We rent robot welding cells to metal fabricators for weeks or months at a time.
We need a six-axis arm with a fibre laser welding head that many different operators can work hard, and that moves site several times a year.

1. Quantity: 300 robots a year.
2. Payload: 50 kg at the tool flange, head included, with its centre up to 200 mm straight out from the flange.
3. Reach: at least 2,000 mm from the swing axis to the wrist centre.
4. Travel and top speed:
   - swing ±180°, 180°/s
   - shoulder 135° forward and 90° back from upright, 178°/s
   - elbow 80° down and 160° up from square to the lower arm, 178°/s
   - forearm roll ±360°, 250°/s
   - wrist tilt ±125°, 250°/s
   - flange spin ±360°, 360°/s
5. Repeatability: ±0.1 mm.
6. If the loaded arm is driven into the end of its swing at full speed, only parts that we can change on site may be spent.
7. The arm holds its pose when power fails.
8. Floor: eight M20 anchors, at (±198, ±128) and (±130, ±193) mm from the swing axis.
9. Tool flange, to suit our tools: 130 mm rim, 35 mm centring bore, six M8 on a 115 mm circle, and one 8 mm pin on that circle midway between two screws.
10. Moving: fork tines of 150 × 60 mm at 960 mm centres. Mass with head and lifting fittings at most 750 kg.
11. Our cabinets hold the 400 V drives and connect through one size 16B plug.
12. Laser: 1,070 nm, QBH fibre plug. The beam must oscillate across the seam. Water at 4 bar, argon at 0.1 bar and dry air are on hand.
13. Spatter and grinding dust are constant. Cables must be changeable with the robot on its anchors.

The maker should be a machine builder with its own machining, sheet metal, welding and assembly, and regular suppliers of castings, forgings, gears, heat treatment, mouldings, electronics and surface finishing.

The designer's answer:

## What 50 kg asks of a stretched arm

I set the shoulder 300 mm ahead of the swing axis, make the lower arm 885 mm, and put the wrist centre 1,005 mm along and 235 mm above the elbow. Reach is 300 + 885 + √(1,005² + 235²) = 2,217 mm.

The flange is 200 mm from the wrist centre and the load another 200 mm out. The payload alone therefore asks 50 × 9.81 × 2.317 = 1,140 N m of the shoulder and 50 × 9.81 × 1.432 = 700 N m of the elbow. With the arm's own weight I estimate 2,980 and 1,125 N m. These two figures decide where weight may go.

| Choice | Taken | Alternative | Why it loses |
|---|---|---|---|
| Tilt and spin motors | Behind the elbow, driving concentric shafts | In the wrist | Two 4 kg motors at 1.03 m add 81 N m, and the shafts they replace save only about 25; that takes most of the elbow's 75 N m margin |
| Elbow casting | Aluminium | Iron | The shoulder has 120 N m spare, or 14 kg at the elbow; iron weighs 2.7 times as much |
| Swing drive | Motor beside a hollow reducer | Motor on the axis | It fills the bore that the cables need |
| Swing stop | Sliding dog | Fixed post | A 48 mm lug at 250 mm radius meets a 30 mm post (24 + 15)/250 rad = 9° short of half a turn |

The lower arm is a single beam beside the elbow. The shoulder drive carries the weight directly, so there is no balancer.

## Six drives, and the bearing that limits them

Each axis has a bought servo motor with brake and absolute encoder, and a bought cycloidal reducer whose own bearings carry the joint; at the tilt axis a thin ball bearing in the opposite cheek helps. Continuous torque is motor torque × ratio × 0.85 for the reducer × 0.98 a mesh, rounded down. Tilt is held a little below what its motor could give, and spin well below.

| Axis | Motor, total ratio | Needed, N m | Rated / peak, N m | Motor speed / limit, rpm |
|---|---|---|---|---|
| Swing | 16 N m, 110 | acceleration only | 1,400 / 4,200 | 3,300 / 3,500 |
| Shoulder | 28 N m, 131 | 2,980 | 3,100 / 7,500 | 3,890 / 4,000 |
| Elbow | 12 N m, 121 | 1,125 | 1,200 / 3,060 | 3,590 / 4,000 |
| Roll | 3.2 N m, 85 | 50 × 9.81 × 0.4 = 196, plus wrist | 220 / 660 | 3,540 / 5,000 |
| Tilt | 3.2 N m, 93 | 196, plus wrist | 230 / 690 | 3,870 / 5,000 |
| Spin | 3.2 N m, 81 | acceleration only, as the load's centre lies on the axis | 147 / 440 | 4,880 / 5,000 |

Top speeds are for short moves; rated torque holds only up to each motor's rated speed.

The roll reducer's bearings are the tightest link. The payload, 1.2 m ahead of them, gives 590 N m; with forearm and wrist I estimate 865 at rest, against a rating of 1,764. Fast starts add to that. The controller's full-load ramps are therefore no shorter than 0.6 s for swing, 0.8 s for shoulder and 0.5 s for elbow, and axes that start together share the allowance. At full stretch the swing needs 0.65 s, since 858 kg m² × π/0.65 = 4,150 N m is just under its peak torque. An emergency stop is estimated at 2,650 N m, against 3,528 allowed.

The structure has more in hand. The lower arm is 236 × 76 mm with 11 mm walls, a section modulus of about 270 cm³, so 2,980 N m gives 11 MPa and the drive's peak 28; even soft ductile iron yields above 200. The forearm tube is 106 mm outside and 84 mm inside, 70.8 cm³, so 2,650 N m gives 37 MPa, and the 1,610 N m of a fast start 23. A356-T6 yields at about 165 MPa and bears about 60 in fatigue; the model doesn't name that temper yet, so the drawing must.

## Turning two shafts inside one forearm

Three spur pairs of module 2, all on 83 mm centres, sit behind the roll reducer. The first turns the forearm. The second turns a tubular shaft for tilt, the third a 14 mm bar inside it for spin. Mitre gears turn both drives at the wrist, and three more spur gears carry spin past the tilt axis.

The inner shaft runs at 3,060 rpm. Two needle bearings inside the outer shaft support it, and its first critical speed is estimated at 6,100 rpm. Both shafts are located at their mitre gears and float at the elbow, so their growth with heat doesn't shift the mitre gears.

Backlash reaches the nozzle, so spur flanks are ground after hardening and each mitre gear is set with shims. I expect the spin gears to leave ±0.04 mm at the nozzle, before reducer play.

## A full half-turn each way, then a crash

A lug on the turret pushes a steel dog along a T-slot in the base. When the dog is 46 mm past its middle position, a honeycomb buffer in it meets a fixed pin, with the turret at 181.4°. The buffer crushes at 95 kN over 46 mm: 4,370 J. I estimate 4,235 J in the stretched, loaded arm at 180°/s. Polyurethane buffers end shoulder and elbow travel about 2° past their working ranges.

## Cables through three moving joints

One trunk passes up a fixed tube in the swing reducer. Half a turn over 440 mm is 409° a metre; the encoder cables bear 435. Open loops of 485 and 495 mm cross shoulder and elbow in closed spatter sleeves, gripped by split glands.

The trunk's lower clip stands on a bracket that comes out through the connector box, so the harness can be changed on the anchors. A small board there fans out the encoder lines and keeps their backup supply.

## A beam that oscillates without moving the arm

The fibre enters a 50 mm collimator. A galvanometer mirror swings the beam, a fixed mirror turns it down, and a 220 mm lens focuses it about 8 mm below the nozzle. Windows in keyed drawers guard both lenses. Water cools the lens blocks, and O-rings close the mirror block.

## Making 300 a year

That volume suits sand-casting patterns and programmed machining.

| Pieces | Material | Process and what it asks |
|---|---|---|
| Base | Cast iron | Sand cast, milled; drafted walls |
| Turret, lower arm | Ductile iron | Sand cast, milled; three 90 mm windows hold the beam's core |
| Elbow, forearm, wrist castings, connector box | A356 | Sand cast, machined; raised pads where faces are milled |
| Spur gears | 16MnCr5 | Hobbed, case-hardened, bore and flanks ground; room for the hob to run out |
| Outer and cross shafts, dog, pin | 42CrMo4 | Turned or milled |
| Inner shaft | Hardened shaft steel | Ends turned, seats ground |
| Tool flange, bearing housings, cable tube | C45 | Turned |
| Guards, saddles | DC01, 2 mm | Laser cut, bent at 3 mm inner radius |
| Fork fittings | S235 | Laser cut or sawn, welded |
| Cable brackets, connector panel | S235 | Laser cut; some bent or tapped |
| Hub and elbow caps, head lid | 5052 | Laser cut |
| Cable bushes | Acetal | Turned |
| Motor plate, wrist covers, head blocks | 6061 | Milled or turned |
| Nozzle tip | Copper | Turned, nickel plated |

Motors, reducers, mitre gears, bearings, seals, optics and connectors are bought.

## Putting it together and looking after it

The swing reducer and cable tube go into the turret, which is lowered onto the base and bolted from below. Shoulder drive and lower arm follow. Elbow, forearm and shafts are built on a bench, as is the wrist; the mitre gears are shimmed as they go on. Harness, covers and head come last.

A 6 mm gauge pin through paired holes sets each encoder's zero. Each reducer has grease ports on its input and output sides.

## Check against the brief

- **Quantity:** the processes suit 300 a year; output to be tested.
- **Payload:** to be tested. The shoulder has only 4% over the estimated load, and with the wrist bent square the roll axis has 220 − 196 = 24 N m left for the wrist's own weight, so moving parts must be weighed.
- **Reach:** met, 2,217 mm.
- **Travel:** met, except for the shoulder on a flat floor. Its joint turns 135° forward, but the 274 mm elbow hub reaches the ground at about 110° (450 − 885 × sin 20.7° = 137 mm); the rest needs a plinth of more than 885 × sin 45° + 137 − 450 = 313 mm, which isn't in the model; the buyer has still to be asked about it. The head's fibre and hoses, clamped on outside at installation, aren't drawn either: their loops must be worked out for ±360° of roll and spin. **Speed:** met one axis at a time, in short moves, if the maker of the shoulder's reducer allows it 29.7 rpm; that answer isn't in, and a refusal calls for a faster reducer. With all three wrist axes opposed, spin needs 1.594 × (3,060 + 42 + 42) = 5,010 rpm of a 5,000 rpm motor: missed by 0.2%, and the controller trims it until a motor allowed that speed is fitted.
- **Repeatability:** to be tested.
- **Swing crash:** missed with the full load at full stretch. Once the drive has cut out, the buffer takes the energy with 3% in hand and is replaced afterwards, but its 95 kN at 0.25 m stops 858 kg m² (2 × 4,235/π²) at 28 rad/s². The payload, 2.6 m out, then puts 50 × 28 × 2.6 × 1.2 = 4,370 N m on the roll reducer's bearings, over the 3,528 allowed, so that reducer must be checked after such a crash. A drive still pushing at its peak would add 4,200 × 46/250 = 770 J, more than is in hand, so the controller must be shown to cut it before contact. Before release the swing buffers must be changed to crush more softly over a longer stroke, with forearm and wrist counted too and at least a tenth of the energy in hand, and the dog lengthened to suit. Where that dog can lie has to be worked out as well. For the payload alone the force must fall to 76 kN, which asks 1.1 × 4,235/76 = 61 mm of crush, a buffer of about 101 mm and a dog of about 350 mm. Slid to either end, such a dog still lies over both anchors at (198, ±128), where the present one leaves one of them free. A crash then twists the encoder cables past their 435° a metre, so they must be checked after it as well. The model doesn't have this change yet: it still has the 95 kN buffers with their 46 mm of crush, and the shorter dog.
- **Power failure:** every motor has a brake; holding to be tested.
- **Anchors:** met, eight 22 mm holes on the given pattern.
- **Tool flange:** met: 130 mm rim, 35 mm bore, six M8 on a 115 mm circle and an 8 mm pin midway between two of them.
- **Moving:** met. Pockets open 190 × 90 mm at 958 mm centres. The mass budget is 602 kg; the pieces add up to an estimated 652 kg, still below 750.
- **Cabinet plug:** met, size 16B.
- **Laser and supplies:** QBH, an oscillating mirror and a fixed one for 1,070 nm fitted, with M5 ports for water, argon and dry air; met. Cooling to be tested.
- **Dirt:** to be tested. **Cable change:** met. The trunk bends to about 31 mm radius where 35 is usual, so I treat the harness as a wear part until its route is opened to 35 mm, which must happen before release.

design.py (build123d, millimetres) builds the pieces and their assembly, and ends with product, the parts list, where each made piece names the folder of its shop programs. Its other words: bodies: what moves as one, the first standing still; joins: how the copies of a body hold; joints: a tree, each at 0 in the pose drawn; stops: copies that meet at the end of a range; couples: gears, screws, belts and cables; followers: pushed along until they touch; order: each copy with the way it comes from, and how far; show: about six seconds of the product at work; stands: false if it is held, hung or bolted down; mounted: what a wall, door or bench holds; pushed: stays until it is moved on; yearly: how many are made in a year; spec: the ratings, loads, sizes and flows of such a product; drives: what moves each axis; tools: tool points with their payload; harnesses: wires and cables with their ends, holds and runs, cut to length. Part 1 of 5:

FILE: design.py
"""Six-axis robot of the 50 kg class with a fibre laser welding head and its transport fittings."""
import math
from functools import cache
from typing import NamedTuple

from build123d import *


# ---------------------------------------------------------------- axes and pose
SHOULDER_X, SHOULDER_Z = -300, 450
ARM_LENGTH, ELBOW_RISE, FOREARM_LENGTH, FLANGE_REACH = 885, 235, 1005, 200
LEAN, RISE = 51.7, 24.7  # lower arm back from upright, forearm up from level
J2, J3 = (SHOULDER_X, SHOULDER_Z), (0, ARM_LENGTH)

WORLD = Location()
ARM = Pos(SHOULDER_X, 0, SHOULDER_Z) * Rot(0, LEAN, 0)
ELBOW = ARM * Pos(0, 0, ARM_LENGTH) * Rot(0, RISE - LEAN, 0)
FORE = ELBOW * Pos(0, 0, ELBOW_RISE)
WRIST = FORE * Pos(-FOREARM_LENGTH, 0, 0)
HEAD = WRIST * Pos(-FLANGE_REACH, 0, 0)

# ---------------------------------------------------------------- shop sizes
DRAFT, SHEET, LEAD_IN, EDGE_BREAK = 1.5, 2, 0.5, 0.3
SLIP, TIGHT, K5 = 0.04, 0.02, 0.01  # play of a pilot; play of a keyed hub, or grip of a pressed one; grip of a bearing's journal
SHIM = 2  # the pack behind each mitre gear, made up at assembly to set its mesh
PITCH = {3: 0.5, 4: 0.7, 5: 0.8, 6: 1, 8: 1.25, 10: 1.5, 12: 1.75}
CLEARANCE = {3: 3.4, 4: 4.5, 5: 5.5, 6: 6.6, 8: 9, 10: 11, 12: 13.5}
CAP_HEAD = {3: 5.5, 4: 7, 5: 8.5, 6: 10, 8: 13, 10: 16, 12: 18}
COUNTERBORE = {3: 6.5, 4: 8, 5: 9.5, 6: 11, 8: 14.5, 10: 17.5, 12: 20}
HEX_KEY = {3: 2.5, 4: 3, 5: 4, 6: 5, 8: 6, 10: 8, 12: 10}
# DIN 6885 keys by shaft: width, height, depth in the shaft; both hollow shafts take the low 8 x 5 key
KEYS = {12: (4, 4, 2.5), 19: (6, 6, 3.5), 20: (6, 6, 3.5), 24: (8, 7, 4), 28: (8, 5, 2.5), 35: (10, 8, 5), 50: (8, 5, 2.5)}


# ---------------------------------------------------------------- drives
class Motor(NamedTuple):
    """A servo motor: its face on z = 0, the shaft toward +z."""
    square: float
    flange: float
    pilot: float
    circle: float
    screw: int
    shaft: int
    shaft_length: float
    stator: float
    brake: float
    encoder: float
    socket: float
    kg: float


class Reducer(NamedTuple):
    """A cycloidal reducer: its input face on z = 0, the carrier's face at z = height."""
    flange: float
    body: float
    carrier: float
    flange_from: float
    flange_to: float
    case: float
    height: float
    circle: float
    input: float
    o_ring_at: float
    kg: float


LARGE_MOTOR = Motor(176, 18, 114.3, 200, 12, 35, 65, 160, 44, 28, 28, 22)
ELBOW_MOTOR = Motor(130, 12, 110, 145, 8, 24, 50, 140, 42, 28, 28, 11)
WRIST_MOTOR = Motor(80, 8, 70, 90, 6, 19, 40, 122, 40, 28, 21, 4)
MOTOR_SHOULDER = 4

SWING_REDUCER = Reducer(345, 295, 260, 19, 49, 96, 104, 320, 100, 10, 56)
SHOULDER_REDUCER = Reducer(295, 245, 210, 27, 67, 112, 125, 272, 55, 14, 42)
ELBOW_REDUCER = Reducer(221, 180, 150, 20, 45, 70, 78, 202, 40, 10, 14)
ROLL_REDUCER = Reducer(222, 182, 150, 28, 44, 54, 64, 202, 52, 20, 14.6)
TILT_REDUCER = Reducer(159, 132, 112, 18, 34, 58, 62, 146, 26, 39, 6.3)
SPIN_REDUCER = Reducer(133, 106, 88, 10, 25, 42, 48, 120, 20, 5, 3.8)
SWING_BORE = 80
GREASE_WAYS = {"Swing": (115, 90), "Shoulder": (58, 210), "Elbow": (35, 180), "Roll": (50, -45), "Tilt": (32, 0), "Spin": (31, -90)}
INPUT_COVERS = {"Roll": 6, "Tilt": 2.5, "Spin": 6}
CARRIER_SCREWS = {"Roll": (96, 8, 22.5), "Tilt": (94, 8, 0)}  # circle, count, first angle
SWING_RATIO, SHOULDER_RATIO, ELBOW_RATIO, ROLL_RATIO, TILT_RATIO, SPIN_RATIO = 34.86, 131, 121, 32.54, 40, 81

SWING_MODULE, SWING_WHEEL, SWING_PINION = 2.5, 82, 26
MODULE, PAIR_TEETH, CROSS_TEETH, TRANSFER_TEETH = 2, 83, 27, 17
PINION = {"Roll": 23, "Tilt": 25, "Spin": 32}
WHEEL = {axis: PAIR_TEETH - teeth for axis, teeth in PINION.items()}
LARGE_MITRE, SMALL_MITRE = 28, 20
MITRES = {LARGE_MITRE: (2.5, 13), SMALL_MITRE: (2, 9)}  # module and face width
# Off each gear's teeth: of a ground spur gear as a part of its module, of a lapped mitre gear in mm. The spin train leaves the nozzle 0.04 each way.
SPUR_BACKLASH, MITRE_BACKLASH = 0.025, 0.04
SWING_CENTRES = SWING_MODULE * (SWING_WHEEL + SWING_PINION) / 2
WRIST_CENTRES = MODULE * PAIR_TEETH / 2
IDLER_X = -MODULE * CROSS_TEETH
TRANSFER_X = IDLER_X - MODULE * (CROSS_TEETH + TRANSFER_TEETH) / 2
SWING_FACE, WHEEL_FACE, KEYED_FACE, IDLER_FACE = 22, 16, 14, 12
WHEEL_BORE, TRAIN_BORE = {"Roll": 50, "Tilt": 28, "Spin": 12}, 12
# bore, outside, width
BEARINGS = {"6906": (30, 47, 9), "3006": (30, 55, 19), "6002": (15, 32, 9), "3001": (12, 28, 12), "6814": (70, 90, 10), "6818": (90, 115, 13),
            "6001": (12, 28, 8), "6201": (12, 32, 10), "6903": (17, 30, 7)}
NEEDLE, NEEDLE_DEPTH = (14, 20, 16), 76  # HK 1416, and the depth of its seats in the outer shaft
SHAFT_SEALS = {"Tube seal": (75, 95, 10), "Root seal": (30, 47, 7), "Inner seal": (*NEEDLE[:2], 3), "Cheek seal": (70, 85, 8),
               "Front seal": (35, 50, 7)}
SEAL_SLEEVE = (30, 35, 13)  # the inner ring that the front seal runs on
SEAL_GRIP = 0.1  # of a seal's rubber jacket in its bore
# DIN 471 on a shaft, DIN 472 in a bore: groove diameter, thickness
SHAFT_CLIPS = {15: (14.3, 1), 28: (26.6, 1.5), 30: (28.6, 1.5), 50: (47, 2)}
BORE_CLIPS = {28: (29.4, 1.2), 32: (33.7, 1.2), 55: (58, 2)}


def polar(radius, angle, centre=(0, 0)):
    return centre[0] + radius * math.cos(math.radians(angle)), centre[1] + radius * math.sin(math.radians(angle))


def ring(diameter, count, start=0, centre=(0, 0)):
    return [polar(diameter / 2, start + 360 * k / count, centre) for k in range(count)]


def corners(u, v):
    return [(u, v), (-u, v), (-u, -v), (u, -v)]


# ---------------------------------------------------------------- base and transport fittings
BASE_X, BASE_Y, BASE_CORNER, BASE_PLATE, BASE_PAD = 223, 218, 30, 41, 46
BASE_TOP, BASE_DECK, BASE_CEILING, BASE_PASSAGE = 180, 115, 88, 96
FORK_PAD, BASE_SIDE = [(152, 216), (192, 216), (221, 187), (221, 152), (189, 152), (152, 189)], 108  # they leave 44 round each anchor
DRAIN_Y, DRAIN_Z, GREASE_BORE = 215, 101, 8  # the swing reducer's drain, in the far side
ANCHOR_HOLE, ANCHORS = 22, corners(198, 128) + corners(130, 193)  # for M20
DUCT_END, DUCT_TOP, BOX_END, PANEL = 330, 156, 445, 4
DUCT_ROOF, BOX_WALL = 64, 12
BOX_Y, BOX_Z = (-155, 58), (12, 160)
BOX_LUGS = (BOX_Y[0] + 22, BOX_Y[1] - 22)  # on its roof
SOCKET_AT = (-112, 82)
BOARD_AT, BOARD_SIZE, BOARD_HOLES, BOARD_SPACER, BOARD = (-18, 106), (110, 70), corners(50, 30), 10, 1.6
SPACER_SHANK, HOLDER_PEGS = 4.2, [(23.1, -26), (-23.3, -14)]
FORK_PLATE, FORK_X, FORK_Y = 20, 206, 479
POCKET_WIDTH, POCKET_HEIGHT, POCKET_WALL, POCKET_RADIUS, POCKET_LENGTH = 200, 100, 5, 10, 122

# ---------------------------------------------------------------- turret
TURRET_FOOT, SKIRT_BORE, SWING_TOP, SWING_WHEEL_Z, GEAR_CEILING, TURRET_DECK = 182, 348, 219, 234, 270, 300
SWING_MOTOR_AT = polar(SWING_CENTRES, 105)
SWING_FLAT = ((-125, 57), (40, 260), 20)  # x, y and corner radius of the motor's seat
PINION_ROOM, PINION_FLOOR = 78, 218
CABLE_WAY, CABLE_WAY_AT = 52, (0, 8)
SLEEVE_TOP, SLEEVE_FLOAT, SLEEVE_RELIEF = GEAR_CEILING + BEARINGS["6818"][2], 1, 108  # the relief keeps the seat's floor off the inner ring
TUBE_SEAL, TUBE_SEAL_Z = SHAFT_SEALS["Tube seal"], SLEEVE_TOP + 2 * SLEEVE_FLOAT  # DIN 3760
TUBE_TOP, BUSH_BORE, BUSH_LENGTH = TUBE_SEAL_Z + 9, 42, 20
HUB, HUB_STEP, CHEEK_NEAR, CHEEK_FAR, WALL_NEAR, WALL_FAR = 324, 34, -27, 70, -24, 8
SHOULDER_MOTOR_Y, MOTOR_RECESS = 40, 232
SKIRT, CROWN, GEAR_ROOM = 384, 444, 288
STRIKER, STRIKER_AT, STRIKER_FOOT, STRIKER_ROOT, CHIN = 48, (-250, 0), 160, 78, 238
BUTTRESS_X, BUTTRESS_Y, SHELF_Z = (-170, -140), 140, (CHIN, 272)  # they brace the hub from the crown, between the two motors
HOOD_Y, LOOP_PAD, LOOP_PAD_Y, BRACKET = 228, ((-180, -108), (238, 282), 8), -195, 6
PEAK_Y, HOOD_TIE = 60, (-150, 634)  # the far face of the wall's peak, and the hood's screw in it

# ---------------------------------------------------------------- lower arm
ARM_FACE, ARM_MIDDLE, ARM_BACK, HUB_BACK, ARM_PAD = -165, -127, -89, -46, -170
BEAM_FRONT, BEAM_REAR, BEAM_CHAMFER, BEAM_WALL = -163, 73, (18, 23), 11
ELBOW_HUB, ELBOW_CAP, CAP = 274, 242, 4
SPOKE, POCKET_INNER, POCKET_OUTER, POCKET_FLOOR, POCKET_CORNER = 50, 45, 149, -151, 7
POCKET_ANGLES = (90, 210, 330)
ARM_BOSS = 38
ARM_BOSSES = [(-117, 144), (-120, 337), (-120, 527), (-124, 715), (62, 145), (36, 337), (36, 527), (36, 715)]
CLAMP_PADS = [[(-84, 192), (36, 192), (36, 270), (-20, 315), (-84, 315)], [(-108, 615), (0, 615), (0, 738), (-108, 738)]]
ARM_LUG_BACK = -34  # the lug of the shoulder's zero pin
BEAM_ROOM, WINDOW_X, WINDOW_Z, WINDOW = (105, 784), -45, (265, 455, 645), 90

# ---------------------------------------------------------------- elbow
ELBOW_NEAR, ELBOW_FAR, ELBOW_MOTOR_Y, STAND_Y, STAND_ROOT, STAND_REAR = -85, 60, -42, -166, -100, -87
GEARBOX_FRONT, GEARBOX_REAR, MOTOR_PLATE, GEARBOX_ROOM = -228, -85, 20, 176
GEARBOX_Y, GEARBOX_HALF = (-112, 124), 112
ROLL_INPUT_X, BULKHEAD, BULKHEAD_HOLE = -170, (-163, -153), 116
ROLL_BOLTS = 8, 22.5  # count and first angle
ROLL_COVER = ROLL_INPUT_X - ROLL_REDUCER.flange_to - GEARBOX_FRONT
WHEEL_X = {"Roll": -149, "Tilt": -127, "Spin": -105}  # front faces
WRIST_MOTOR_AT = {"Roll": polar(WRIST_CENTRES, -123), "Tilt": polar(WRIST_CENTRES, 57), "Spin": polar(WRIST_CENTRES, 123)}
WRIST_MOTOR_X = GEARBOX_REAR + MOTOR_PLATE
PLATE_SHOULDER = 116
NOSE_FLOOR = -68  # of the pocket that lightens the nose
PLATE_DOWELS = [(-95, 70), (105, -70)]  # a round dowel and a diamond pin
PLATE_DOWEL_LINE = math.degrees(math.atan2(PLATE_DOWELS[1][1] - PLATE_DOWELS[0][1], PLATE_DOWELS[1][0] - PLATE_DOWELS[0][0]))
GUARD_TOP, TOP_CLAMP = 400, (-139, 90, 352)
ELBOW_NOSE, ELBOW_SLOPE, NOSE_BLEND = (-210, 44), -42.5, 22  # the knee of the housing's front, the angle of the face under it, and their near edge's radius

# ---------------------------------------------------------------- forearm and wrist
FOREARM_ROOT, FOREARM_END, FOREARM_TUBE, FOREARM_BORE, FOREARM_FLANGE, FLANGE_LENGTH = -230, -760, 106, 84, 186, 45
FOREARM_FOOT, FOREARM_PADS, PAD_TOP, WRIST_BOLTS = 168, (-376, -556), 69, ring(140, 8, 22.5)
FOREARM_CONE = (FOREARM_ROOT - 6, -290)
FOREARM_TAPER = math.degrees(math.atan2((FOREARM_FOOT - FOREARM_TUBE) / 2, FOREARM_CONE[0] - FOREARM_CONE[1]))
ROLL_DRAIN = 25  # the roll reducer's drain, so far down the cone's far side
CARTRIDGE_FLANGE, CARTRIDGE_PILOT, NECK_PILOT = 25, 90, 82
NECK_END = FOREARM_LENGTH + FOREARM_END - CARTRIDGE_FLANGE  # from the wrist centre
KNUCKLE, KNUCKLE_FACE, CHEEK_GAP, MITRE_ROOM, CROSS_PILOT = 114, 48, 50, 78, 46
TILT_RANGE, NECK_ROOM, KNUCKLE_ROOM, TILT_DRUM = 125, 50, 125, 197
OVAL, OVAL_CENTRES, OVAL_SEAT, OVAL_FACE, OVAL_SKIN = 124, (-82, -2), -80, -106, 3
TILT_INPUT_Y, SPIN_INPUT_X, TRAIN_Y = 110, -135, -82
TILT_SEAT, BODY_FRONT = TILT_INPUT_Y - TILT_REDUCER.flange_to, SPIN_INPUT_X - SPIN_REDUCER.flange_from
SMALL_TIP, SMALL_BACK, TILT_TIP, TILT_BACK, LARGE_BACK, FRONT_BEARING_X = 16, 30, 29, 46, 62, 70  # from the wrist centre
TOOL_CIRCLE, TOOL_FLANGE, TOOL_PILOT, TOOL_THICKNESS = 115, 130, 35, 20
TOOL_PIN = polar(TOOL_CIRCLE / 2, 0)

# ---------------------------------------------------------------- welding head
ADAPTER_LENGTH, HEAD_PLATE = 57, 10
BLOCK_X, BLOCK_Y, BLOCK_Z = (-193, -67), (-28, 36), (-17, 55)
FIBRE_X, NOZZLE_X, CAMERA_X, BEAM_Z = -168, -139, -90, 12
COLUMN, COLLIMATOR_TOP, FOCUS_FOOT, NOZZLE_TUBE, NOZZLE_TIP = 48, 155, -107, 93, 57
LENS, LENS_SEATS, DRAWER_Z, DRAWER_SLOT = 25, (105, -45), (130, -76), (28, 12, 40)  # width, height, depth
DRAWER_CORNERS, DRAWER_RAMP, DRAWER_CORD = (6.5, 4.3), 2, 1.5  # unlike corners below and above key the drawer
LENS_EDGE, LENS_CORD, LENS_GAP, SLEEVE_PILOT = 3, 2.4, 2, 5
FIBRE_SCREW, VIEWER_SCREW, TUBE_SCREW, TIP_SCREW, FINE = 32, 14, 24, 20, 1  # fine threads and their pitch
BEAM, MIRROR_BORE, MIRROR_FLOOR = 17, 26, -14  # the beam is 10 across at a divergence of 0.1
MIRROR_ARM, MIRROR_SLOT, BRACKET_PIN = 30, (12, 5), (0, 31)
PRISM_ROOM, PRISM_FLOOR = ((-150, -79), (32, 48), 6.5), -8
PRISM_COVER, PRISM_COVER_Y, PRISM_COVER_CORNER, PRISM_TONGUE = 3.8, 32, (-165, 27), 3
HEAD_CORD, HEAD_GROOVE = 1.5, (1.8, 1.2)  # the O-rings of the head's flat joints; width and depth of their grooves
MOUNT_RING_Z, WOBBLE_EAR, WOBBLE_EARS, BRACKET_END, PLUG_NOTCH = -15, 29, (45, -110), -138, 7

# ---------------------------------------------------------------- end stops, about 2 degrees past the controller's ranges
BUFFER, PAD = (40, 25), (36, 10)  # diameter and height
# A swing buffer crushes at 95 kN over 46 mm, and stops the stretched arm with its rated load from full speed.
CRASH_BLOCK = (54, 76, 50)  # width, length and height
DOG_X, DOG_Y, DOG_FLOOR, DOG_TRAVEL, DOG_PLAY = 242, 44, 104, 46, 0.25
DOG_WIDTH, DOG_WALL, DOG_END, DOG_HEIGHT, DOG_FOOT, DOG_NOSE, DOG_TOP = 88, 16, 13, 53, 8, 32, 86
DOG_PIN, DOG_PIN_FLATS, DOG_CORNER = 50, 30, 11
DOG_WINDOW = DOG_PIN_FLATS + 2 * (DOG_TRAVEL + CRASH_BLOCK[1])
DOG_LENGTH = DOG_WINDOW + 2 * DOG_END
DOG_GROOVE, DOG_BED = (DOG_X - DOG_WIDTH / 2, DOG_X + DOG_WIDTH / 2), ((150, 316), (-75, 75))
STOP_Y, STOP_SEAT = -152, 48
SHOULDER_STOPS = [((-201, 254), 150), ((-80, 347), 90)]  # the middle of each seat on the turret, and the way it faces
ELBOW_BUFFER_AT, ELBOW_PAD, ELBOW_PAD_LENGTH = (-140, 160), ((-171, 778), 131), 108

# ---------------------------------------------------------------- mastering
# Each axis has a pair of reamed holes, one in either link. A gauge pin slides through both when the turret looks ahead, the lower arm is upright,
# the forearm level and the wrist straight; the encoders' zeros are set there.
ZERO_PIN, SWING_ZERO, SWING_EAR = 6, 204, (193, 207)
SHOULDER_ZERO, ELBOW_ZERO, ROLL_ZERO, TILT_ZERO, SPIN_ZERO = polar(171, 120.5), polar(127.5, 143), 100, (100, 34), (10, 60)
TILT_PAD_TOP = TILT_ZERO[1] + 9
LINK_DOWEL, LINK_DOWEL_DEPTH = 6, 7  # they clock forearm, wrist, nose ring and tool flange
# A diamond pin's head bears on two lands, square to the line to its pilot or round dowel. Along that line its hole may be off by 0.09 (6 mm) or 0.12 (8 mm).
DIAMOND_LAND, DIAMOND_PLAY, DIAMOND_FLANK = 1, 0.03, 30

# ---------------------------------------------------------------- conduit and its clamps
CONDUIT, SADDLE_WIDTH, SADDLE_LENGTH, SADDLE_HOLES = 42, 43, 44, 39  # the clamps squeeze conduit and gland by 0.6
GLAND = (2, SADDLE_LENGTH / 2)  # its ends, from the saddle's middle
TRUNK, ARM_BUNDLE, WRIST_BUNDLE, CLIP_WIDTH, CLIP_REACH, DUCT_CLIP_REACH = 23.5, 19.5, 15.5, 20, 50, 20
TONGUE_Z, TRUNK_EAR = 35, (-82, -46)  # the top of the trunk bracket's tongue, and the ends of its ear
LOCK_WASHER, LUG = 0.7, 1  # what an earth screw clamps


# ================================================================ places
def aim(frame, way, level, at=(0, 0), spin=0):
    """A place whose z runs along way ("+x" to "-z"), at that level of the axis; at: the other two coordinates."""
    sign = 1 if way[0] == "+" else -1
    origin, x_dir, z_dir = {"x": ((level, *at), (0, 1, 0), (sign, 0, 0)),
                            "y": ((at[0], level, at[1]), (1, 0, 0), (0, sign, 0)),
                            "z": ((*at, level), (1, 0, 0), (0, 0, sign))}[way[1]]
    return frame * Plane(origin, x_dir, z_dir).location * Rot(0, 0, spin)


def aims(frame, way, level, spots):
    return [aim(frame, way, level, at) for at in spots]


def point(place, *at):
    return (place * Pos(*at)).position


def heading(place, *way):
    return (point(place, *way) - place.position).normalized()


def facing(frame, at, angle, y, root=None):
    """A place on a face that runs along y; from its root, a cast face falls back by its draft."""
    place = frame * Pos(at[0], root or 0, at[1]) * Rot(0, 90 - angle, 0)
    return place * Pos(0, y, 0) if root is None else place * Rot(DRAFT, 0, 0) * Pos(0, y - root, 0)


def behind(at, angle, width, depth):
    """The outline of what lies behind a seat that faces that way."""
    ends = [polar(width / 2, angle + turn, at) for turn in (90, -90)]
    return [*ends, *(polar(-depth, angle, end) for end in ends[::-1])]


def meshed(mate, mate_teeth, place, teeth, pitch_point):
    """The place turned about its z until a gap takes the mate's tooth."""
    spots = [point(p.inverse(), *pitch_point) for p in (mate, place)]
    first, second = (math.degrees(math.atan2(s.Y, s.X)) for s in spots)
    runs = [heading(p, -s.Y, s.X, 0) for p, s in zip((mate, place), spots)]
    sense = math.copysign(1, runs[0].dot(runs[1]))
    return place * Rot(0, 0, second + sense * (180 - first * mate_teeth) / teeth)


MOTORS = {"Swing": LARGE_MOTOR, "Shoulder": LARGE_MOTOR, "Elbow": ELBOW_MOTOR, "Wrist": WRIST_MOTOR}
REDUCERS = {"Swing": SWING_REDUCER, "Shoulder": SHOULDER_REDUCER, "Elbow": ELBOW_REDUCER,
            "Roll": ROLL_REDUCER, "Tilt": TILT_REDUCER, "Spin": SPIN_REDUCER}
REDUCER_AT = {
    "Swing": aim(WORLD, "-z", SWING_TOP),
    "Shoulder": aim(WORLD, "-y", CHEEK_NEAR + SHOULDER_REDUCER.flange_from, J2),
    "Elbow": aim(ELBOW, "-y", ELBOW_NEAR + ELBOW_REDUCER.flange_from),
    "Roll": aim(FORE, "-x", ROLL_INPUT_X),
    "Tilt": aim(WRIST, "-y", TILT_INPUT_Y),
    "Spin": aim(WRIST, "-x", SPIN_INPUT_X)}
MOTOR_AT = {
    "Swing": [aim(WORLD, "-z", TURRET_DECK, SWING_MOTOR_AT)],
    "Shoulder": [aim(WORLD, "-y", SHOULDER_MOTOR_Y, J2)],
    "Elbow": [aim(ELBOW, "-y", ELBOW_MOTOR_Y, spin=90)],
    "Wrist": [aim(FORE, "-x", WRIST_MOTOR_X, at, 0 if axis == "Roll" else -90) for axis, at in WRIST_MOTOR_AT.items()]}
SOCKET_WAY = {"Swing": "-z", "Shoulder": "+y", "Elbow": "-z", "Wrist": "-z"}

SWING_WHEEL_AT = aim(WORLD, "+z", SWING_WHEEL_Z)
SWING_PINION_AT = meshed(SWING_WHEEL_AT, SWING_WHEEL, MOTOR_AT["Swing"][0], SWING_PINION, Vector(*SWING_MOTOR_AT) / 2)
WHEEL_AT = {axis: aim(FORE, "+x", x) for axis, x in WHEEL_X.items()}
# The roll pinion slides in through the tilt wheel's teeth.
PINION_AT = {axis: meshed(WHEEL_AT[first], WHEEL[first], motor, PINION[axis], (motor.position + FORE.position) / 2)
             for axis, first, motor in zip(WHEEL_X, ("Tilt", "Tilt", "Spin"), MOTOR_AT["Wrist"])}
WHEEL_AT["Roll"] = meshed(PINION_AT["Roll"], PINION["Roll"], WHEEL_AT["Roll"], WHEEL["Roll"], (PINION_AT["Roll"].position + FORE.position) / 2)
SHAFT_AT = aim(WRIST, "+x", 0)
TILT_MITRE_AT = meshed(SHAFT_AT, LARGE_MITRE, aim(WRIST, "+y", 0), LARGE_MITRE, point(WRIST, 1, 1, 0))
CROSS_AT = meshed(SHAFT_AT, SMALL_MITRE, aim(WRIST, "-y", 0), SMALL_MITRE, point(WRIST, 1, -1, 0))
IDLER_AT = meshed(CROSS_AT, CROSS_TEETH, aim(WRIST, "-y", TRAIN_Y, (IDLER_X, 0)), CROSS_TEETH, point(WRIST, IDLER_X / 2, 0, 0))
TRANSFER_AT = meshed(IDLER_AT, CROSS_TEETH, aim(WRIST, "-y", 0, (TRANSFER_X, 0)), TRANSFER_TEETH, point(WRIST, TRANSFER_X + 1, 0, 0))
SPIN_MITRE_AT = meshed(TRANSFER_AT, SMALL_MITRE, aim(WRIST, "-x", TRANSFER_X), SMALL_MITRE, point(WRIST, TRANSFER_X - 1, -1, 0))
CROSS_SHAFTS = [CROSS_AT, TRANSFER_AT]
CROSS_HOUSINGS = [aim(WRIST, "-y", 0, spin=180), aim(WRIST, "-y", 0, (TRANSFER_X, 0))]
CROSS_BEARINGS, CROSS_TOP, TRANSFER_FACE, CHEEK_SEAL_Y = (40, 65), 78, 56, -58
FLIP = Rot(180, 0, 0)
INPUT_AT = {**REDUCER_AT, "Roll": WHEEL_AT["Roll"] * Pos(0, 0, ROLL_INPUT_X - WHEEL_X["Roll"]) * FLIP,
            "Tilt": TILT_MITRE_AT * Pos(0, 0, TILT_INPUT_Y) * FLIP,
            "Spin": SPIN_MITRE_AT * Pos(0, 0, TRANSFER_X - SPIN_INPUT_X)}
ROTOR_AT = {"Swing": [SWING_PINION_AT], "Shoulder": MOTOR_AT["Shoulder"], "Elbow": [aim(ELBOW, "-y", ELBOW_MOTOR_Y)],
            "Wrist": list(PINION_AT.values())}
PINION_END = {"Swing": TURRET_DECK - SWING_WHEEL_Z + 2, **{axis: WRIST_MOTOR_X - x + 1 for axis, x in WHEEL_X.items()}}
JOURNALS, JOURNAL_Z = ("Roll", "Tilt"), WRIST_MOTOR_X - BULKHEAD[1] + 1.5  # the long pinions' outer bearings, from the motor's face

# Stations on the long shafts, from the wrist centre; keys as shaft, middle, length
TILT_WHEEL_Z, SPIN_WHEEL_Z = FOREARM_LENGTH + WHEEL_X["Tilt"], FOREARM_LENGTH + WHEEL_X["Spin"]
ROOT_SEAL_Z = FOREARM_LENGTH + ROLL_INPUT_X - ROLL_REDUCER.height - SHAFT_SEALS["Root seal"][2] - 1
ROOT_BEARING_Z = ROOT_SEAL_Z - BEARINGS["6906"][2] - 3
FRONT_BEARING_END = FRONT_BEARING_X + BEARINGS["3006"][2]
FRONT_SEAL, FRONT_SEAL_Z = SHAFT_SEALS["Front seal"], FRONT_BEARING_END + 3
NOSE_BEARING_Z = SMALL_BACK + SHIM
NOSE_BEARING_END = NOSE_BEARING_Z + BEARINGS["6001"][2]
OUTER_ENDS = NOSE_BEARING_END + 3, TILT_WHEEL_Z + WHEEL_FACE + 4
SPACER_LENGTH, TAIL_SPACER_LENGTH = CROSS_BEARINGS[1] - CROSS_BEARINGS[0] - BEARINGS["6002"][2], 9
TAIL_BEARING_Z = SPIN_WHEEL_Z + WHEEL_FACE + TAIL_SPACER_LENGTH
TAIL_END = TAIL_BEARING_Z + BEARINGS["6201"][2]
TAIL_CAP_FLANGE, SUPPORT_WASHER = 8, 1.2
NEEDLE_SEATS = OUTER_ENDS[0] + NEEDLE_DEPTH, OUTER_ENDS[1] - NEEDLE_DEPTH
OUTER_KEYS = [(28, 53, 14), (28, TILT_WHEEL_Z + WHEEL_FACE / 2, 14)]
INNER_KEYS = [(12, 21.8, 12), (12, SPIN_WHEEL_Z + WHEEL_FACE / 2, 12)]
CROSS_KEYS = [INNER_KEYS[0], (12, KEYED_FACE / 2 + 0.9 - TRAIN_Y, 12)]


def mitre_front(at, teeth):
    """The middle of a mitre gear's small end, looking at the apex of its cone."""
    module, width = MITRES[teeth]
    pitch = module * teeth / 2
    return aim(at, "-z", (pitch + 1.8 * module / math.sqrt(2)) * (1 - width / (pitch * math.sqrt(2))))


def key_at(shaft, key):
    d, z, _ = key
    return aim(shaft, "+x", d / 2 - KEYS[d][2], (0, z))


def socket_at(name, kind):
    """The mouth of a motor's angled power or encoder socket, on the motor."""
    m, way = MOTORS[name], SOCKET_WAY[name]
    x, power = m.square / 2 + m.socket / 2 + 3, kind == "power"
    if way == "-z":
        return aim(WORLD, way, 4 - m.stator, (x, (m.socket / 2 + 3) * (1 if power else -1)))
    return aim(WORLD, way, 16, (x, (16 if power else -22) - m.stator))


def main_bearings(r):
    return 11, r.case - 15


FORK_SIDES = [Rot(0, 0, turn) for turn in (0, 180)]
GREASE_AT = {"Swing": aim(WORLD, "+z", 0, polar(*GREASE_WAYS["Swing"])), "Shoulder": aim(ARM, "-y", 0, polar(*GREASE_WAYS["Shoulder"])),
             "Elbow": aim(ARM, "-y", 0, polar(*GREASE_WAYS["Elbow"], J3)), "Roll": aim(FORE, "+x", FOREARM_ROOT, polar(*GREASE_WAYS["Roll"])),
             "Tilt": aim(WRIST, "-y", 0, polar(*GREASE_WAYS["Tilt"])), "Spin": aim(HEAD, "-x", 0, polar(*GREASE_WAYS["Spin"]))}
ROLL_DRAIN_AT = (aim(FORE, "+x", FOREARM_CONE[0], spin=GREASE_WAYS["Roll"][1]) * Pos(FOREARM_FOOT / 2, 0, 0)
                 * Rot(0, 90 + FOREARM_TAPER, 0) * Pos(ROLL_DRAIN, 0, 0))
DOG_AT = Pos(DOG_X, DOG_Y, DOG_FLOOR)
ARM_SADDLES = [aim(ARM, "-y", ARM_PAD, (-25, 228), 12), aim(ARM, "-y", ARM_PAD, (-58, 706), -10)]
LOOP_SADDLE = aim(WORLD, "-y", LOOP_PAD_Y - BRACKET, (-200, 322), 42)
ELBOW_SADDLE = aim(ELBOW, "-y", STAND_Y - BRACKET, (-51, 225), 28)
TOP_SADDLE = aim(ELBOW, "+z", TOP_CLAMP[2], TOP_CLAMP[:2])
SADDLES = [LOOP_SADDLE, *ARM_SADDLES, ELBOW_SADDLE, TOP_SADDLE]
CONDUIT_CLIP = aim(WORLD, "+y", WALL_FAR, (205, 440), 180)
DUCT_CLIP, TRUNK_CLIP = aim(WORLD, "+z", TONGUE_Z, (150, -7), 90), aim(WORLD, "+y", WALL_FAR, (0, 564), 180)
# The base's earth screw stands in the connector box's window
EARTH_AT = {"Base": aim(WORLD, "+x", DUCT_END, (16, 82), 180), "Turret": aim(WORLD, "+y", WALL_FAR, (-100, 580), -45),
            "Lower arm": aim(ARM, "-y", ARM_PAD, (-14, 660), -90), "Elbow housing": aim(ELBOW, "+y", GEARBOX_Y[1], (-160, 270), -90)}
WRIST_CLIP = aim(ELBOW, "+z", ELBOW_RISE + PLATE_SHOULDER, (GEARBOX_REAR + MOTOR_PLATE / 2, 106 + CLIP_REACH), -90)
GUARD_AT = aim(ARM, "-y", ARM_FACE, (-51, 432))
SLOPE = aim(WORLD, "-y", 0, ELBOW_NOSE, ELBOW_SLOPE) * Rot(90, 0, 0)  # x down the slope, z out of it
DRESS_BLOCKS = [ELBOW * SLOPE * Pos(x, -130, 0) for x in (34, 104)]
DRESS_BRACKET_AT = aim(ELBOW, "+y", ELBOW_FAR, (-62, -112), -RISE)
CAP_AT = [aim(ARM, "-y", POCKET_FLOOR, spin=angle) for angle in POCKET_ANGLES]
BOARD_PLACE = aim(WORLD, "-x", BOX_END - BOARD_SPACER, BOARD_AT)
DRAWERS = [HEAD * Pos(x, 0, z) for x, z in zip((FIBRE_X, NOZZLE_X), DRAWER_Z)]
LENSES = [aim(HEAD, way, z, (x, 0)) for way, x, z in zip(("-z", "+z"), (FIBRE_X, NOZZLE_X), LENS_SEATS)]
MOUNTS = aims(HEAD, "+y", BLOCK_Y[1], [(x, BEAM_Z) for x in (FIBRE_X, NOZZLE_X)])
SEALED_FACES = {"collimator": ("+z", BLOCK_Z[1], (FIBRE_X, 0)), "viewer": ("+z", BLOCK_Z[1], (CAMERA_X, 0)),
                "focus": ("-z", BLOCK_Z[0], (NOZZLE_X, 0)), "lid": ("-x", BLOCK_X[0], (0, BEAM_Z))}
WATER_X, WATER_Y, WATER_Z = FIBRE_X + 9, -18.5, (74, 112)
FOCUS_WATER_X, FOCUS_WATER_Y, FOCUS_WATER_Z = NOZZLE_X + WATER_Y, (-8, 10), -27
PURGE_AT, VENT_AT = (NOZZLE_X, -55), (NOZZLE_X + 5, -51)
GAS_AT = (NOZZLE_X, -89)
# The mouths of the gauge pins' holes
ZERO_AT = {"swing ear": aim(WORLD, "-z", SWING_EAR[0], (0, SWING_ZERO)), "swing lug": aim(WORLD, "+z", BASE_TOP, (0, SWING_ZERO)),
           "shoulder": aim(Pos(SHOULDER_X, 0, SHOULDER_Z), "+y", 4, SHOULDER_ZERO), "arm foot": aim(ARM, "+y", ARM_LUG_BACK, SHOULDER_ZERO),
           "elbow": aim(ELBOW, "+y", NOSE_FLOOR, ELBOW_ZERO), "arm head": aim(ARM * Pos(0, 0, ARM_LENGTH), "+y", ARM_BACK, ELBOW_ZERO),
           "roll": aim(FORE, "-x", FOREARM_ROOT - 10, (ROLL_ZERO, 0)), "tilt": aim(WRIST, "+y", TILT_SEAT, TILT_ZERO),
           "spin": aim(HEAD, "-x", SPIN_ZERO[0], spin=SPIN_ZERO[1]) * aim(WORLD, "+x", 74)}
LINK_DOWELS = {"roll": aim(FORE, "+x", ROLL_INPUT_X - ROLL_REDUCER.height, (62, 0)), "forearm": aim(FORE, "+x", FOREARM_END, (0, 70)),
               "neck": aim(WRIST, "+x", NECK_END, (0, 70)), "nose": aim(WRIST, "+x", BODY_FRONT, (0, 74)),
               "flange": aim(WRIST, "+x", SPIN_INPUT_X - SPIN_REDUCER.height, (0, 31), 90)}

AT = {
    **{name: [WORLD] for name in ("Base", "Connector box", "Turret", "Swing hood", "Shoulder cover", "Loop plate", "Loop guard")},
    "Connector panel": [aim(WORLD, "+x", BOX_END)],
    "Base socket": [aim(WORLD, "+x", BOX_END + PANEL, SOCKET_AT)],
    "Supply plug": [aim(WORLD, "+x", BOX_END + PANEL, SOCKET_AT)],
    "Encoder board": [BOARD_PLACE],
    "Board spacer": aims(BOARD_PLACE, "+z", -BOARD_SPACER - PANEL, BOARD_HOLES),
    "Fork rail": [side * Pos(0, 0, BASE_PAD) for side in FORK_SIDES],
    "Fork arm": [side * Pos(x, 0, BASE_PAD + FORK_PLATE) for side in FORK_SIDES for x in (-FORK_X, FORK_X)],
    "Fork pocket": [side * Pos(x, FORK_Y, BASE_PAD + 2 * FORK_PLATE + POCKET_HEIGHT / 2) for side in FORK_SIDES for x in (-FORK_X, FORK_X)],
    "Cable tube": [Pos(0, 0, BASE_DECK)],
    "Tube O-ring": [Pos(0, 0, BASE_DECK)],
    "Tube seal": [Pos(0, 0, TUBE_SEAL_Z)],
    "Tube bush": [Pos(0, 0, z) for z in (BASE_DECK, TUBE_TOP - BUSH_LENGTH)],
    "Swing dog": [DOG_AT],
    "Dog pin": [Pos(DOG_X, 0, DOG_FLOOR)],
    "Swing buffer": [DOG_AT * Rot(0, 0, turn) * Pos(0, -DOG_WINDOW / 2, DOG_HEIGHT / 2) for turn in (0, 180)],
    "Trunk bracket": [WORLD],
    "Duct clip": [DUCT_CLIP],
    "Swing wheel": [SWING_WHEEL_AT],
    "Swing pinion": [SWING_PINION_AT],
    "Swing washer": [SWING_PINION_AT * Pos(0, 0, PINION_END["Swing"])],
    "Lower arm": [ARM],
    "Hub cap": CAP_AT,
    "Elbow cap": [aim(ARM, "-y", ARM_FACE - 2, J3)],
    "Cable guard": [GUARD_AT],
    "Saddle": SADDLES,
    "Conduit gland": [at * Rot(0, 0, 180 * (k % 2)) for k, at in enumerate(SADDLES)],
    "Conduit clip": [CONDUIT_CLIP],
    "Trunk clip": [TRUNK_CLIP],
    "Wrist cable clip": [WRIST_CLIP],
    "Earth lock washer": list(EARTH_AT.values()),
    **{name: [ELBOW] for name in ("Elbow housing", "Elbow cover", "Rear guard", "Plug tray", "Clamp plate")},
    "Dress block": DRESS_BLOCKS,
    "Dress bracket": [DRESS_BRACKET_AT],
    "Motor plate": [aim(FORE, "+x", GEARBOX_REAR)],
    "Plate dowel": [aim(FORE, "+x", GEARBOX_REAR - 10, PLATE_DOWELS[0])],
    "Plate diamond pin": [aim(FORE, "+x", GEARBOX_REAR - 10, PLATE_DOWELS[1], PLATE_DOWEL_LINE)],
    **{f"{axis} wheel": [at] for axis, at in WHEEL_AT.items()},
    **{f"{axis} pinion": [at] for axis, at in PINION_AT.items()},
    **{f"{axis} journal": [PINION_AT[axis]] for axis in JOURNALS},
    "Pinion washer": [PINION_AT["Spin"] * Pos(0, 0, PINION_END["Spin"])],
    "Roll cover": [REDUCER_AT["Roll"] * Pos(0, 0, ROLL_REDUCER.flange_to)],
    "Roll circlip": [WHEEL_AT["Roll"] * Pos(0, 0, WHEEL_FACE)],
    "Tilt circlip": [WHEEL_AT["Tilt"] * Pos(0, 0, WHEEL_FACE)],
    "Shaft circlip": [at * Pos(0, 0, CROSS_BEARINGS[0] - 1) for at in CROSS_SHAFTS],
    "Tail washer": [SHAFT_AT * Pos(0, 0, TAIL_END)],
    "Tail cap": [aim(FORE, "+x", WRIST_MOTOR_X)],
    "Guard stay": [ELBOW],
    "Forearm": [FORE],
    **{name: [LINK_DOWELS[joint] * Pos(0, 0, 1 - LINK_DOWEL_DEPTH) for joint in joints]
       for name, joints in (("Link dowel", ("forearm", "neck", "nose")), ("Link diamond pin", ("roll", "flange")))},
    **{name: [SHAFT_AT] for name in ("Outer shaft", "Inner shaft", "Shaft cartridge", "Shaft mitre")},
    "Outer key": [key_at(SHAFT_AT, key) for key in OUTER_KEYS],
    "Needle bearing": [SHAFT_AT * Pos(0, 0, z) for z in (NEEDLE_SEATS[0] - NEEDLE[2], NEEDLE_SEATS[1])],
    "Support washer": [WHEEL_AT["Spin"] * Pos(0, 0, -SUPPORT_WASHER)],
    "Small key": [key_at(SHAFT_AT, INNER_KEYS[0]), *(key_at(at, key) for at in CROSS_SHAFTS for key in CROSS_KEYS), key_at(SHAFT_AT, INNER_KEYS[1])],
    "Nose circlip": [SHAFT_AT * Pos(0, 0, z) for z in (NOSE_BEARING_END, NOSE_BEARING_Z - BORE_CLIPS[28][1])],
    "Root seal": [SHAFT_AT * Pos(0, 0, ROOT_SEAL_Z + SHAFT_SEALS["Root seal"][2]) * FLIP],
    "Inner seal": [SHAFT_AT * Pos(0, 0, OUTER_ENDS[1]) * FLIP],
    "Front seal": [SHAFT_AT * Pos(0, 0, FRONT_SEAL_Z)],
    "Seal sleeve": [SHAFT_AT * Pos(0, 0, FRONT_BEARING_END)],
    "Cheek seal": [aim(WRIST, "+y", CHEEK_SEAL_Y - SHAFT_SEALS["Cheek seal"][2])],
    "Shaft shim": [SHAFT_AT * Pos(0, 0, LARGE_BACK)],
    "Tilt shim": [TILT_MITRE_AT * Pos(0, 0, TILT_BACK)],
    "Small shim": [at * Pos(0, 0, SMALL_BACK) for at in (SHAFT_AT, *CROSS_SHAFTS)],
    "Spin shim": [SPIN_MITRE_AT * Pos(0, 0, SMALL_BACK)],
    "Wrist washer": aims(FORE, "+x", FOREARM_END + FLANGE_LENGTH, WRIST_BOLTS),
    "Front circlip": [SHAFT_AT * Pos(0, 0, FRONT_BEARING_X - SHAFT_CLIPS[30][1])],
    "Cartridge circlip": [SHAFT_AT * Pos(0, 0, FRONT_BEARING_X - BORE_CLIPS[55][1])],
    **{name: [WRIST] for name in ("Wrist housing", "Wrist body", "Oval cover")},
    "Tilt mitre": [TILT_MITRE_AT],
    "Small mitre": [SHAFT_AT, *CROSS_SHAFTS, SPIN_MITRE_AT],
    "Tilt washer": [mitre_front(TILT_MITRE_AT, LARGE_MITRE)],
    "Mitre washer": [mitre_front(at, SMALL_MITRE) for at in (SHAFT_AT, *CROSS_SHAFTS, SPIN_MITRE_AT)],
    "Cross housing": CROSS_HOUSINGS[:1],
    "Transfer housing": CROSS_HOUSINGS[1:],
    "Cross shaft": CROSS_SHAFTS,
    "Inner spacer": [at * Pos(0, 0, CROSS_BEARINGS[0] + BEARINGS["6002"][2]) for at in CROSS_SHAFTS],
    "Tail spacer": [WHEEL_AT["Spin"] * Pos(0, 0, WHEEL_FACE)],
    "Outer spacer": [at * Pos(0, 0, CROSS_BEARINGS[0] + BEARINGS["6002"][2]) for at in CROSS_SHAFTS],
    "Housing circlip": [at * Pos(0, 0, CROSS_BEARINGS[0] - BORE_CLIPS[32][1]) for at in CROSS_HOUSINGS],
    "Cross gear": [CROSS_AT * Pos(0, 0, -TRAIN_Y)],
    "Transfer gear": [TRANSFER_AT * Pos(0, 0, -TRAIN_Y)],
    "Gear washer": [at * Pos(0, 0, KEYED_FACE - TRAIN_Y) for at in CROSS_SHAFTS],
    "Idler gear": [IDLER_AT],
    "Idler stud": [IDLER_AT],
    "Idler washer": [IDLER_AT * Pos(0, 0, IDLER_FACE)],
    "Tilt cap": [aim(WRIST, "+y", TILT_SEAT)],
    "Nose ring": [aim(WRIST, "-x", BODY_FRONT)],
    "Tool flange": [aim(HEAD, "-x", TOOL_THICKNESS)],
    "Tool dowel": [aim(HEAD, "-x", 11, TOOL_PIN), aim(HEAD, "-x", 11 - ADAPTER_LENGTH, BRACKET_PIN, 90)],
    "Adapter": [aim(HEAD, "-x", 0)],
    **{name: [HEAD] for name in ("Head bracket", "Mirror block", "Collimator block", "Focus block", "Camera prism", "Prism cover", "Cover O-ring")},
    "Front lid": [aim(HEAD, "+x", BLOCK_X[0] - SHEET)],
    "Window drawer": DRAWERS,
    "Window": DRAWERS,
    "Window ring": [at * Pos(0, 0, 2) for at in DRAWERS],
    "Collimating lens": LENSES[:1],
    "Focus lens": LENSES[1:],
    "Lens ring": [at * Pos(0, 0, LENS_EDGE) for at in LENSES],
    "Collimator sleeve": [LENSES[0] * Pos(0, 0, LENS_EDGE + LENS_GAP)],
    "Focus sleeve": [LENSES[1] * Pos(0, 0, LENS_EDGE + LENS_GAP)],
    "Drawer O-ring": DRAWERS,
    "Purge vent": [aim(HEAD, "-y", -COLUMN / 2, VENT_AT)],
    "Fibre socket": [HEAD * Pos(FIBRE_X, 0, COLLIMATOR_TOP)],
    "Wobble unit": MOUNTS[:1],
    "Fixed mirror": MOUNTS[1:],
    "Mount O-ring": MOUNTS,
    "Joint O-ring": [aim(HEAD, *face) for face in SEALED_FACES.values()],
    "Viewing tube": [HEAD * Pos(CAMERA_X, 0, BLOCK_Z[1])],
    "Hose fitting": [*aims(HEAD, "-y", -COLUMN / 2, [(WATER_X, z) for z in WATER_Z]), aim(HEAD, "+y", COLUMN / 2, GAS_AT, 150),
                     *(aim(HEAD, "-x", NOZZLE_X - COLUMN / 2, (y, FOCUS_WATER_Z), spin) for y, spin in zip(FOCUS_WATER_Y, (90, -45)))],
    "Purge valve": [aim(HEAD, "+y", COLUMN / 2, PURGE_AT, 140)],
    "Nozzle tube": [aim(HEAD, "-z", FOCUS_FOOT, (NOZZLE_X, 0))],
    "Nozzle tip": [aim(HEAD, "-z", FOCUS_FOOT - NOZZLE_TUBE, (NOZZLE_X, 0))],
}

BALL_BEARINGS = {
    "Sleeve bearing": ("6818", [Pos(0, 0, GEAR_CEILING)]),
    "Root bearing": ("6906", [SHAFT_AT * Pos(0, 0, ROOT_BEARING_Z)]),
    "Front bearing": ("3006", [SHAFT_AT * Pos(0, 0, FRONT_BEARING_X)]),
    "Tail bearing": ("6201", [SHAFT_AT * Pos(0, 0, TAIL_BEARING_Z)]),
    "Nose bearing": ("6001", [SHAFT_AT * Pos(0, 0, NOSE_BEARING_Z)]),
    "Pinion bearing": ("6903", [PINION_AT[axis] * Pos(0, 0, JOURNAL_Z) for axis in JOURNALS]),
    "Cross bearing": ("6002", [at * Pos(0, 0, z) for at in CROSS_SHAFTS for z in CROSS_BEARINGS]),
    "Idler bearing": ("3001", [IDLER_AT]),
    "Cheek bearing": ("6814", [CROSS_AT * Pos(0, 0, CROSS_TOP - BEARINGS["6814"][2])])}
# Both long shafts are located at their mitre gears, and grow freely toward the elbow.
FLOATING = ("Sleeve bearing", "Root bearing", "Tail bearing", "Pinion bearing")
for name, (_, places) in BALL_BEARINGS.items():
    AT[f"{name} inner"] = AT[f"{name} outer"] = places
for name, places in MOTOR_AT.items():
    AT[f"{name} stator"] = AT[f"{name} brake"] = AT[f"{name} encoder"] = places
    AT[f"{name} rotor"] = ROTOR_AT[name]
    AT[f"{name} rotor bearing"] = [at * Pos(0, 0, z) for at in places for z in (-16, 4 - MOTORS[name].stator)]
for name, at in REDUCER_AT.items():
    AT[f"{name} case"] = AT[f"{name} carrier"] = AT[f"{name} lip seal"] = AT[f"{name} O-ring"] = [at]
    AT[f"{name} input"] = [INPUT_AT[name]]
    AT[f"{name} main bearing"] = [at * Pos(0, 0, z) for z in main_bearings(REDUCERS[name])]


# ================================================================ screws
class Screws(NamedTuple):
    """Like screws of one joint. Each seat lies under a head; grip is what the shank passes before its thread."""
    size: int
    length: float
    grip: float
    seats: list
    through: tuple
    into: str
    sink: float = 0
    kind: str = "ISO4762"
    port: float = 0

    @property
    def pitch(self):
        return 1 if self.kind == "DIN906" else PITCH[self.size]

    @property
    def tapped(self):
        return math.ceil(self.length - self.grip + 1.5 * self.pitch)


def case_seats(name, count, start, front=True, over=0):
    r = REDUCERS[name]
    return aims(REDUCER_AT[name], "+z" if front else "-z", r.flange_to + over if front else r.flange_from, ring(r.circle, count, start))


def saddle_seats(*places):
    return [at * Pos(x, 0, SHEET) for at in places for x in (-SADDLE_HOLES, SADDLE_HOLES)]


def clip_seats(*places):
    return [at * Pos(CLIP_REACH, 0, SHEET) for at in places]


def grease_plugs(seats, into, port):
    return Screws(10, 8, 0, seats, (), into, kind="DIN906", port=port)


# Reducers, hubs and the wrist take class 12.9, the rest 8.8; all but the earth screws are set with threadlocker.
# Motor flanges, carrier faces, plugs, and the covers and screws of the grease rooms are bedded on liquid sealant, which isn't drawn
SUNK, STUD = "ISO10642", "stud"
SCREWS = {
    "Fork screw": Screws(12, 45, FORK_PLATE, aims(WORLD, "+z", BASE_PAD + FORK_PLATE, corners(203, 175) + corners(177, 200)), ("Fork rail",), "Base", kind=SUNK),
    "Box screw": Screws(6, 25, BOX_WALL, aims(WORLD, "+x", DUCT_END + BOX_WALL, [(y, z) for y in (-38, 38) for z in (34, 88)]), ("Connector box",), "Base"),
    "Panel screw": Screws(5, 12, PANEL, aims(WORLD, "+x", BOX_END + PANEL, [(y, z) for y in (-146, -48, 49) for z in (BOX_Z[0] + 7, BOX_Z[1] - 7)]), ("Connector panel",), "Connector box"),
    "Socket screw": Screws(4, 8, 4, aims(AT["Base socket"][0], "+z", 4, corners(16, 51.5)), ("Base socket",), "Connector panel"),
    "Board screw": Screws(3, 8, BOARD, aims(BOARD_PLACE, "+z", BOARD, BOARD_HOLES), (), "Board spacer"),
    "Base screw": Screws(12, 45, 25, aims(WORLD, "-z", BASE_DECK - 25, ring(200, 12, 15)), ("Base",), "Swing carrier", 3),
    "Duct clip screw": Screws(6, 8, SHEET, [DUCT_CLIP * Pos(DUCT_CLIP_REACH, 0, SHEET)], ("Duct clip",), "Trunk bracket"),
    "Trunk bracket screw": Screws(6, 16, BRACKET, aims(WORLD, "+x", DUCT_END + BOX_WALL + BRACKET, [(TRUNK_EAR[0] + 10, 58), (TRUNK_EAR[1] - 10, 58)]),
                                  ("Trunk bracket",), "Connector box"),
    "Swing case screw": Screws(12, 50, 30, case_seats("Swing", 16, 0)[:11] + case_seats("Swing", 16, 0)[13:], ("Swing case",), "Turret"),
    "Swing buffer screw": Screws(6, 20, DOG_END, [aim(at, "-y", -DOG_END) for at in AT["Swing buffer"]], ("Swing dog",), "Swing buffer"),
    "Shoulder buffer": Screws(10, 16, 0, [facing(WORLD, *stop, ARM_MIDDLE, 0) for stop in SHOULDER_STOPS], (), "Turret", kind=STUD),
    "Elbow buffer": Screws(10, 16, 0, [facing(ELBOW, (STAND_REAR, ELBOW_BUFFER_AT[1]), 0, ELBOW_BUFFER_AT[0], STAND_ROOT)], (), "Elbow housing", kind=STUD),
    "Arm buffer": Screws(8, 10, 0, [facing(ARM, *ELBOW_PAD, ARM_MIDDLE)], (), "Lower arm", kind=STUD),
    "Swing wheel screw": Screws(6, 35, SWING_FACE, aims(SWING_WHEEL_AT, "+z", SWING_FACE, ring(110, 6)), ("Swing wheel",), "Swing input"),
    "Swing pinion screw": Screws(8, 20, 6, [AT["Swing washer"][0] * Pos(0, 0, 3)], (), "Swing rotor"),
    "Swing motor screw": Screws(12, 35, 18, aims(MOTOR_AT["Swing"][0], "-z", -18, ring(LARGE_MOTOR.circle, 4, 45)), (), "Turret"),
    "Shoulder case screw": Screws(12, 60, 40, case_seats("Shoulder", 16, 0), ("Shoulder case",), "Turret"),
    "Shoulder motor screw": Screws(12, 40, 18, aims(MOTOR_AT["Shoulder"][0], "-z", -18, ring(LARGE_MOTOR.circle, 4, 45)), (), "Turret"),
    "Swing grease plug": grease_plugs([aim(WORLD, "+z", 307, (95, 75))], "Turret", 42),
    "Swing drain plug": grease_plugs([aim(WORLD, "+y", DRAIN_Y, (0, DRAIN_Z))], "Base", DRAIN_Y - GREASE_WAYS["Swing"][0]),
    "Shoulder grease plug": grease_plugs([aim(WORLD, "+y", SHOULDER_MOTOR_Y, polar(102, 90, J2))], "Turret", 42),
    "Shoulder drain plug": grease_plugs([aim(ARM, "-y", POCKET_FLOOR, polar(*GREASE_WAYS["Shoulder"]))], "Lower arm", 30),
    "Hood screw": Screws(6, 12, SHEET, aims(WORLD, "+y", HOOD_Y + SHEET, [(-85, 278), (15, 278)]) + [aim(WORLD, "+y", PEAK_Y + SHEET, HOOD_TIE)],
                         ("Swing hood",), "Turret"),
    "Shoulder cover screw": Screws(6, 12, SHEET, aims(WORLD, "+y", CHEEK_FAR + SHEET, [polar(138, a, J2) for a in (80, 172, 205)]), ("Shoulder cover",), "Turret"),
    "Loop plate screw": Screws(8, 20, BRACKET, aims(WORLD, "-y", LOOP_PAD_Y - BRACKET, [(-160, 258), (-128, 258)]), ("Loop plate",), "Turret"),
    "Loop guard screw": Screws(5, 8, SHEET, aims(WORLD, "-y", LOOP_PAD_Y - BRACKET - SHEET, [(-269, 232), (-263, 256)]), ("Loop guard",), "Loop plate"),
    "Loop clamp screw": Screws(6, 8, SHEET, saddle_seats(LOOP_SADDLE), ("Saddle",), "Loop plate"),
    "Wall clip screw": Screws(6, 12, SHEET, clip_seats(CONDUIT_CLIP, TRUNK_CLIP), (), "Turret"),
    **{f"{name} earth screw": Screws(6, 12, LOCK_WASHER + LUG, [at * Pos(0, 0, LOCK_WASHER + LUG)], (), name) for name, at in EARTH_AT.items()},
    "Shoulder hub screw": Screws(12, 35, 13, aims(ARM, "-y", -138, [polar(85, a + b) for a in POCKET_ANGLES for b in range(-32, 33, 16)]), ("Lower arm",), "Shoulder carrier", 14),
    "Hub cap screw": Screws(4, 12, CAP, [at * Pos(*polar(128, a), CAP) for at in CAP_AT for a in (-30, 30)], ("Hub cap",), "Lower arm", kind=SUNK),
    "Elbow hub screw": Screws(10, 30, 13, aims(ARM, "-y", -156, ring(118, 12, 0, J3)), ("Lower arm",), "Elbow carrier", 12),
    "Elbow cap screw": Screws(4, 12, CAP, aims(AT["Elbow cap"][0], "+z", CAP, ring(200, 3, 30)), ("Elbow cap",), "Lower arm", kind=SUNK),
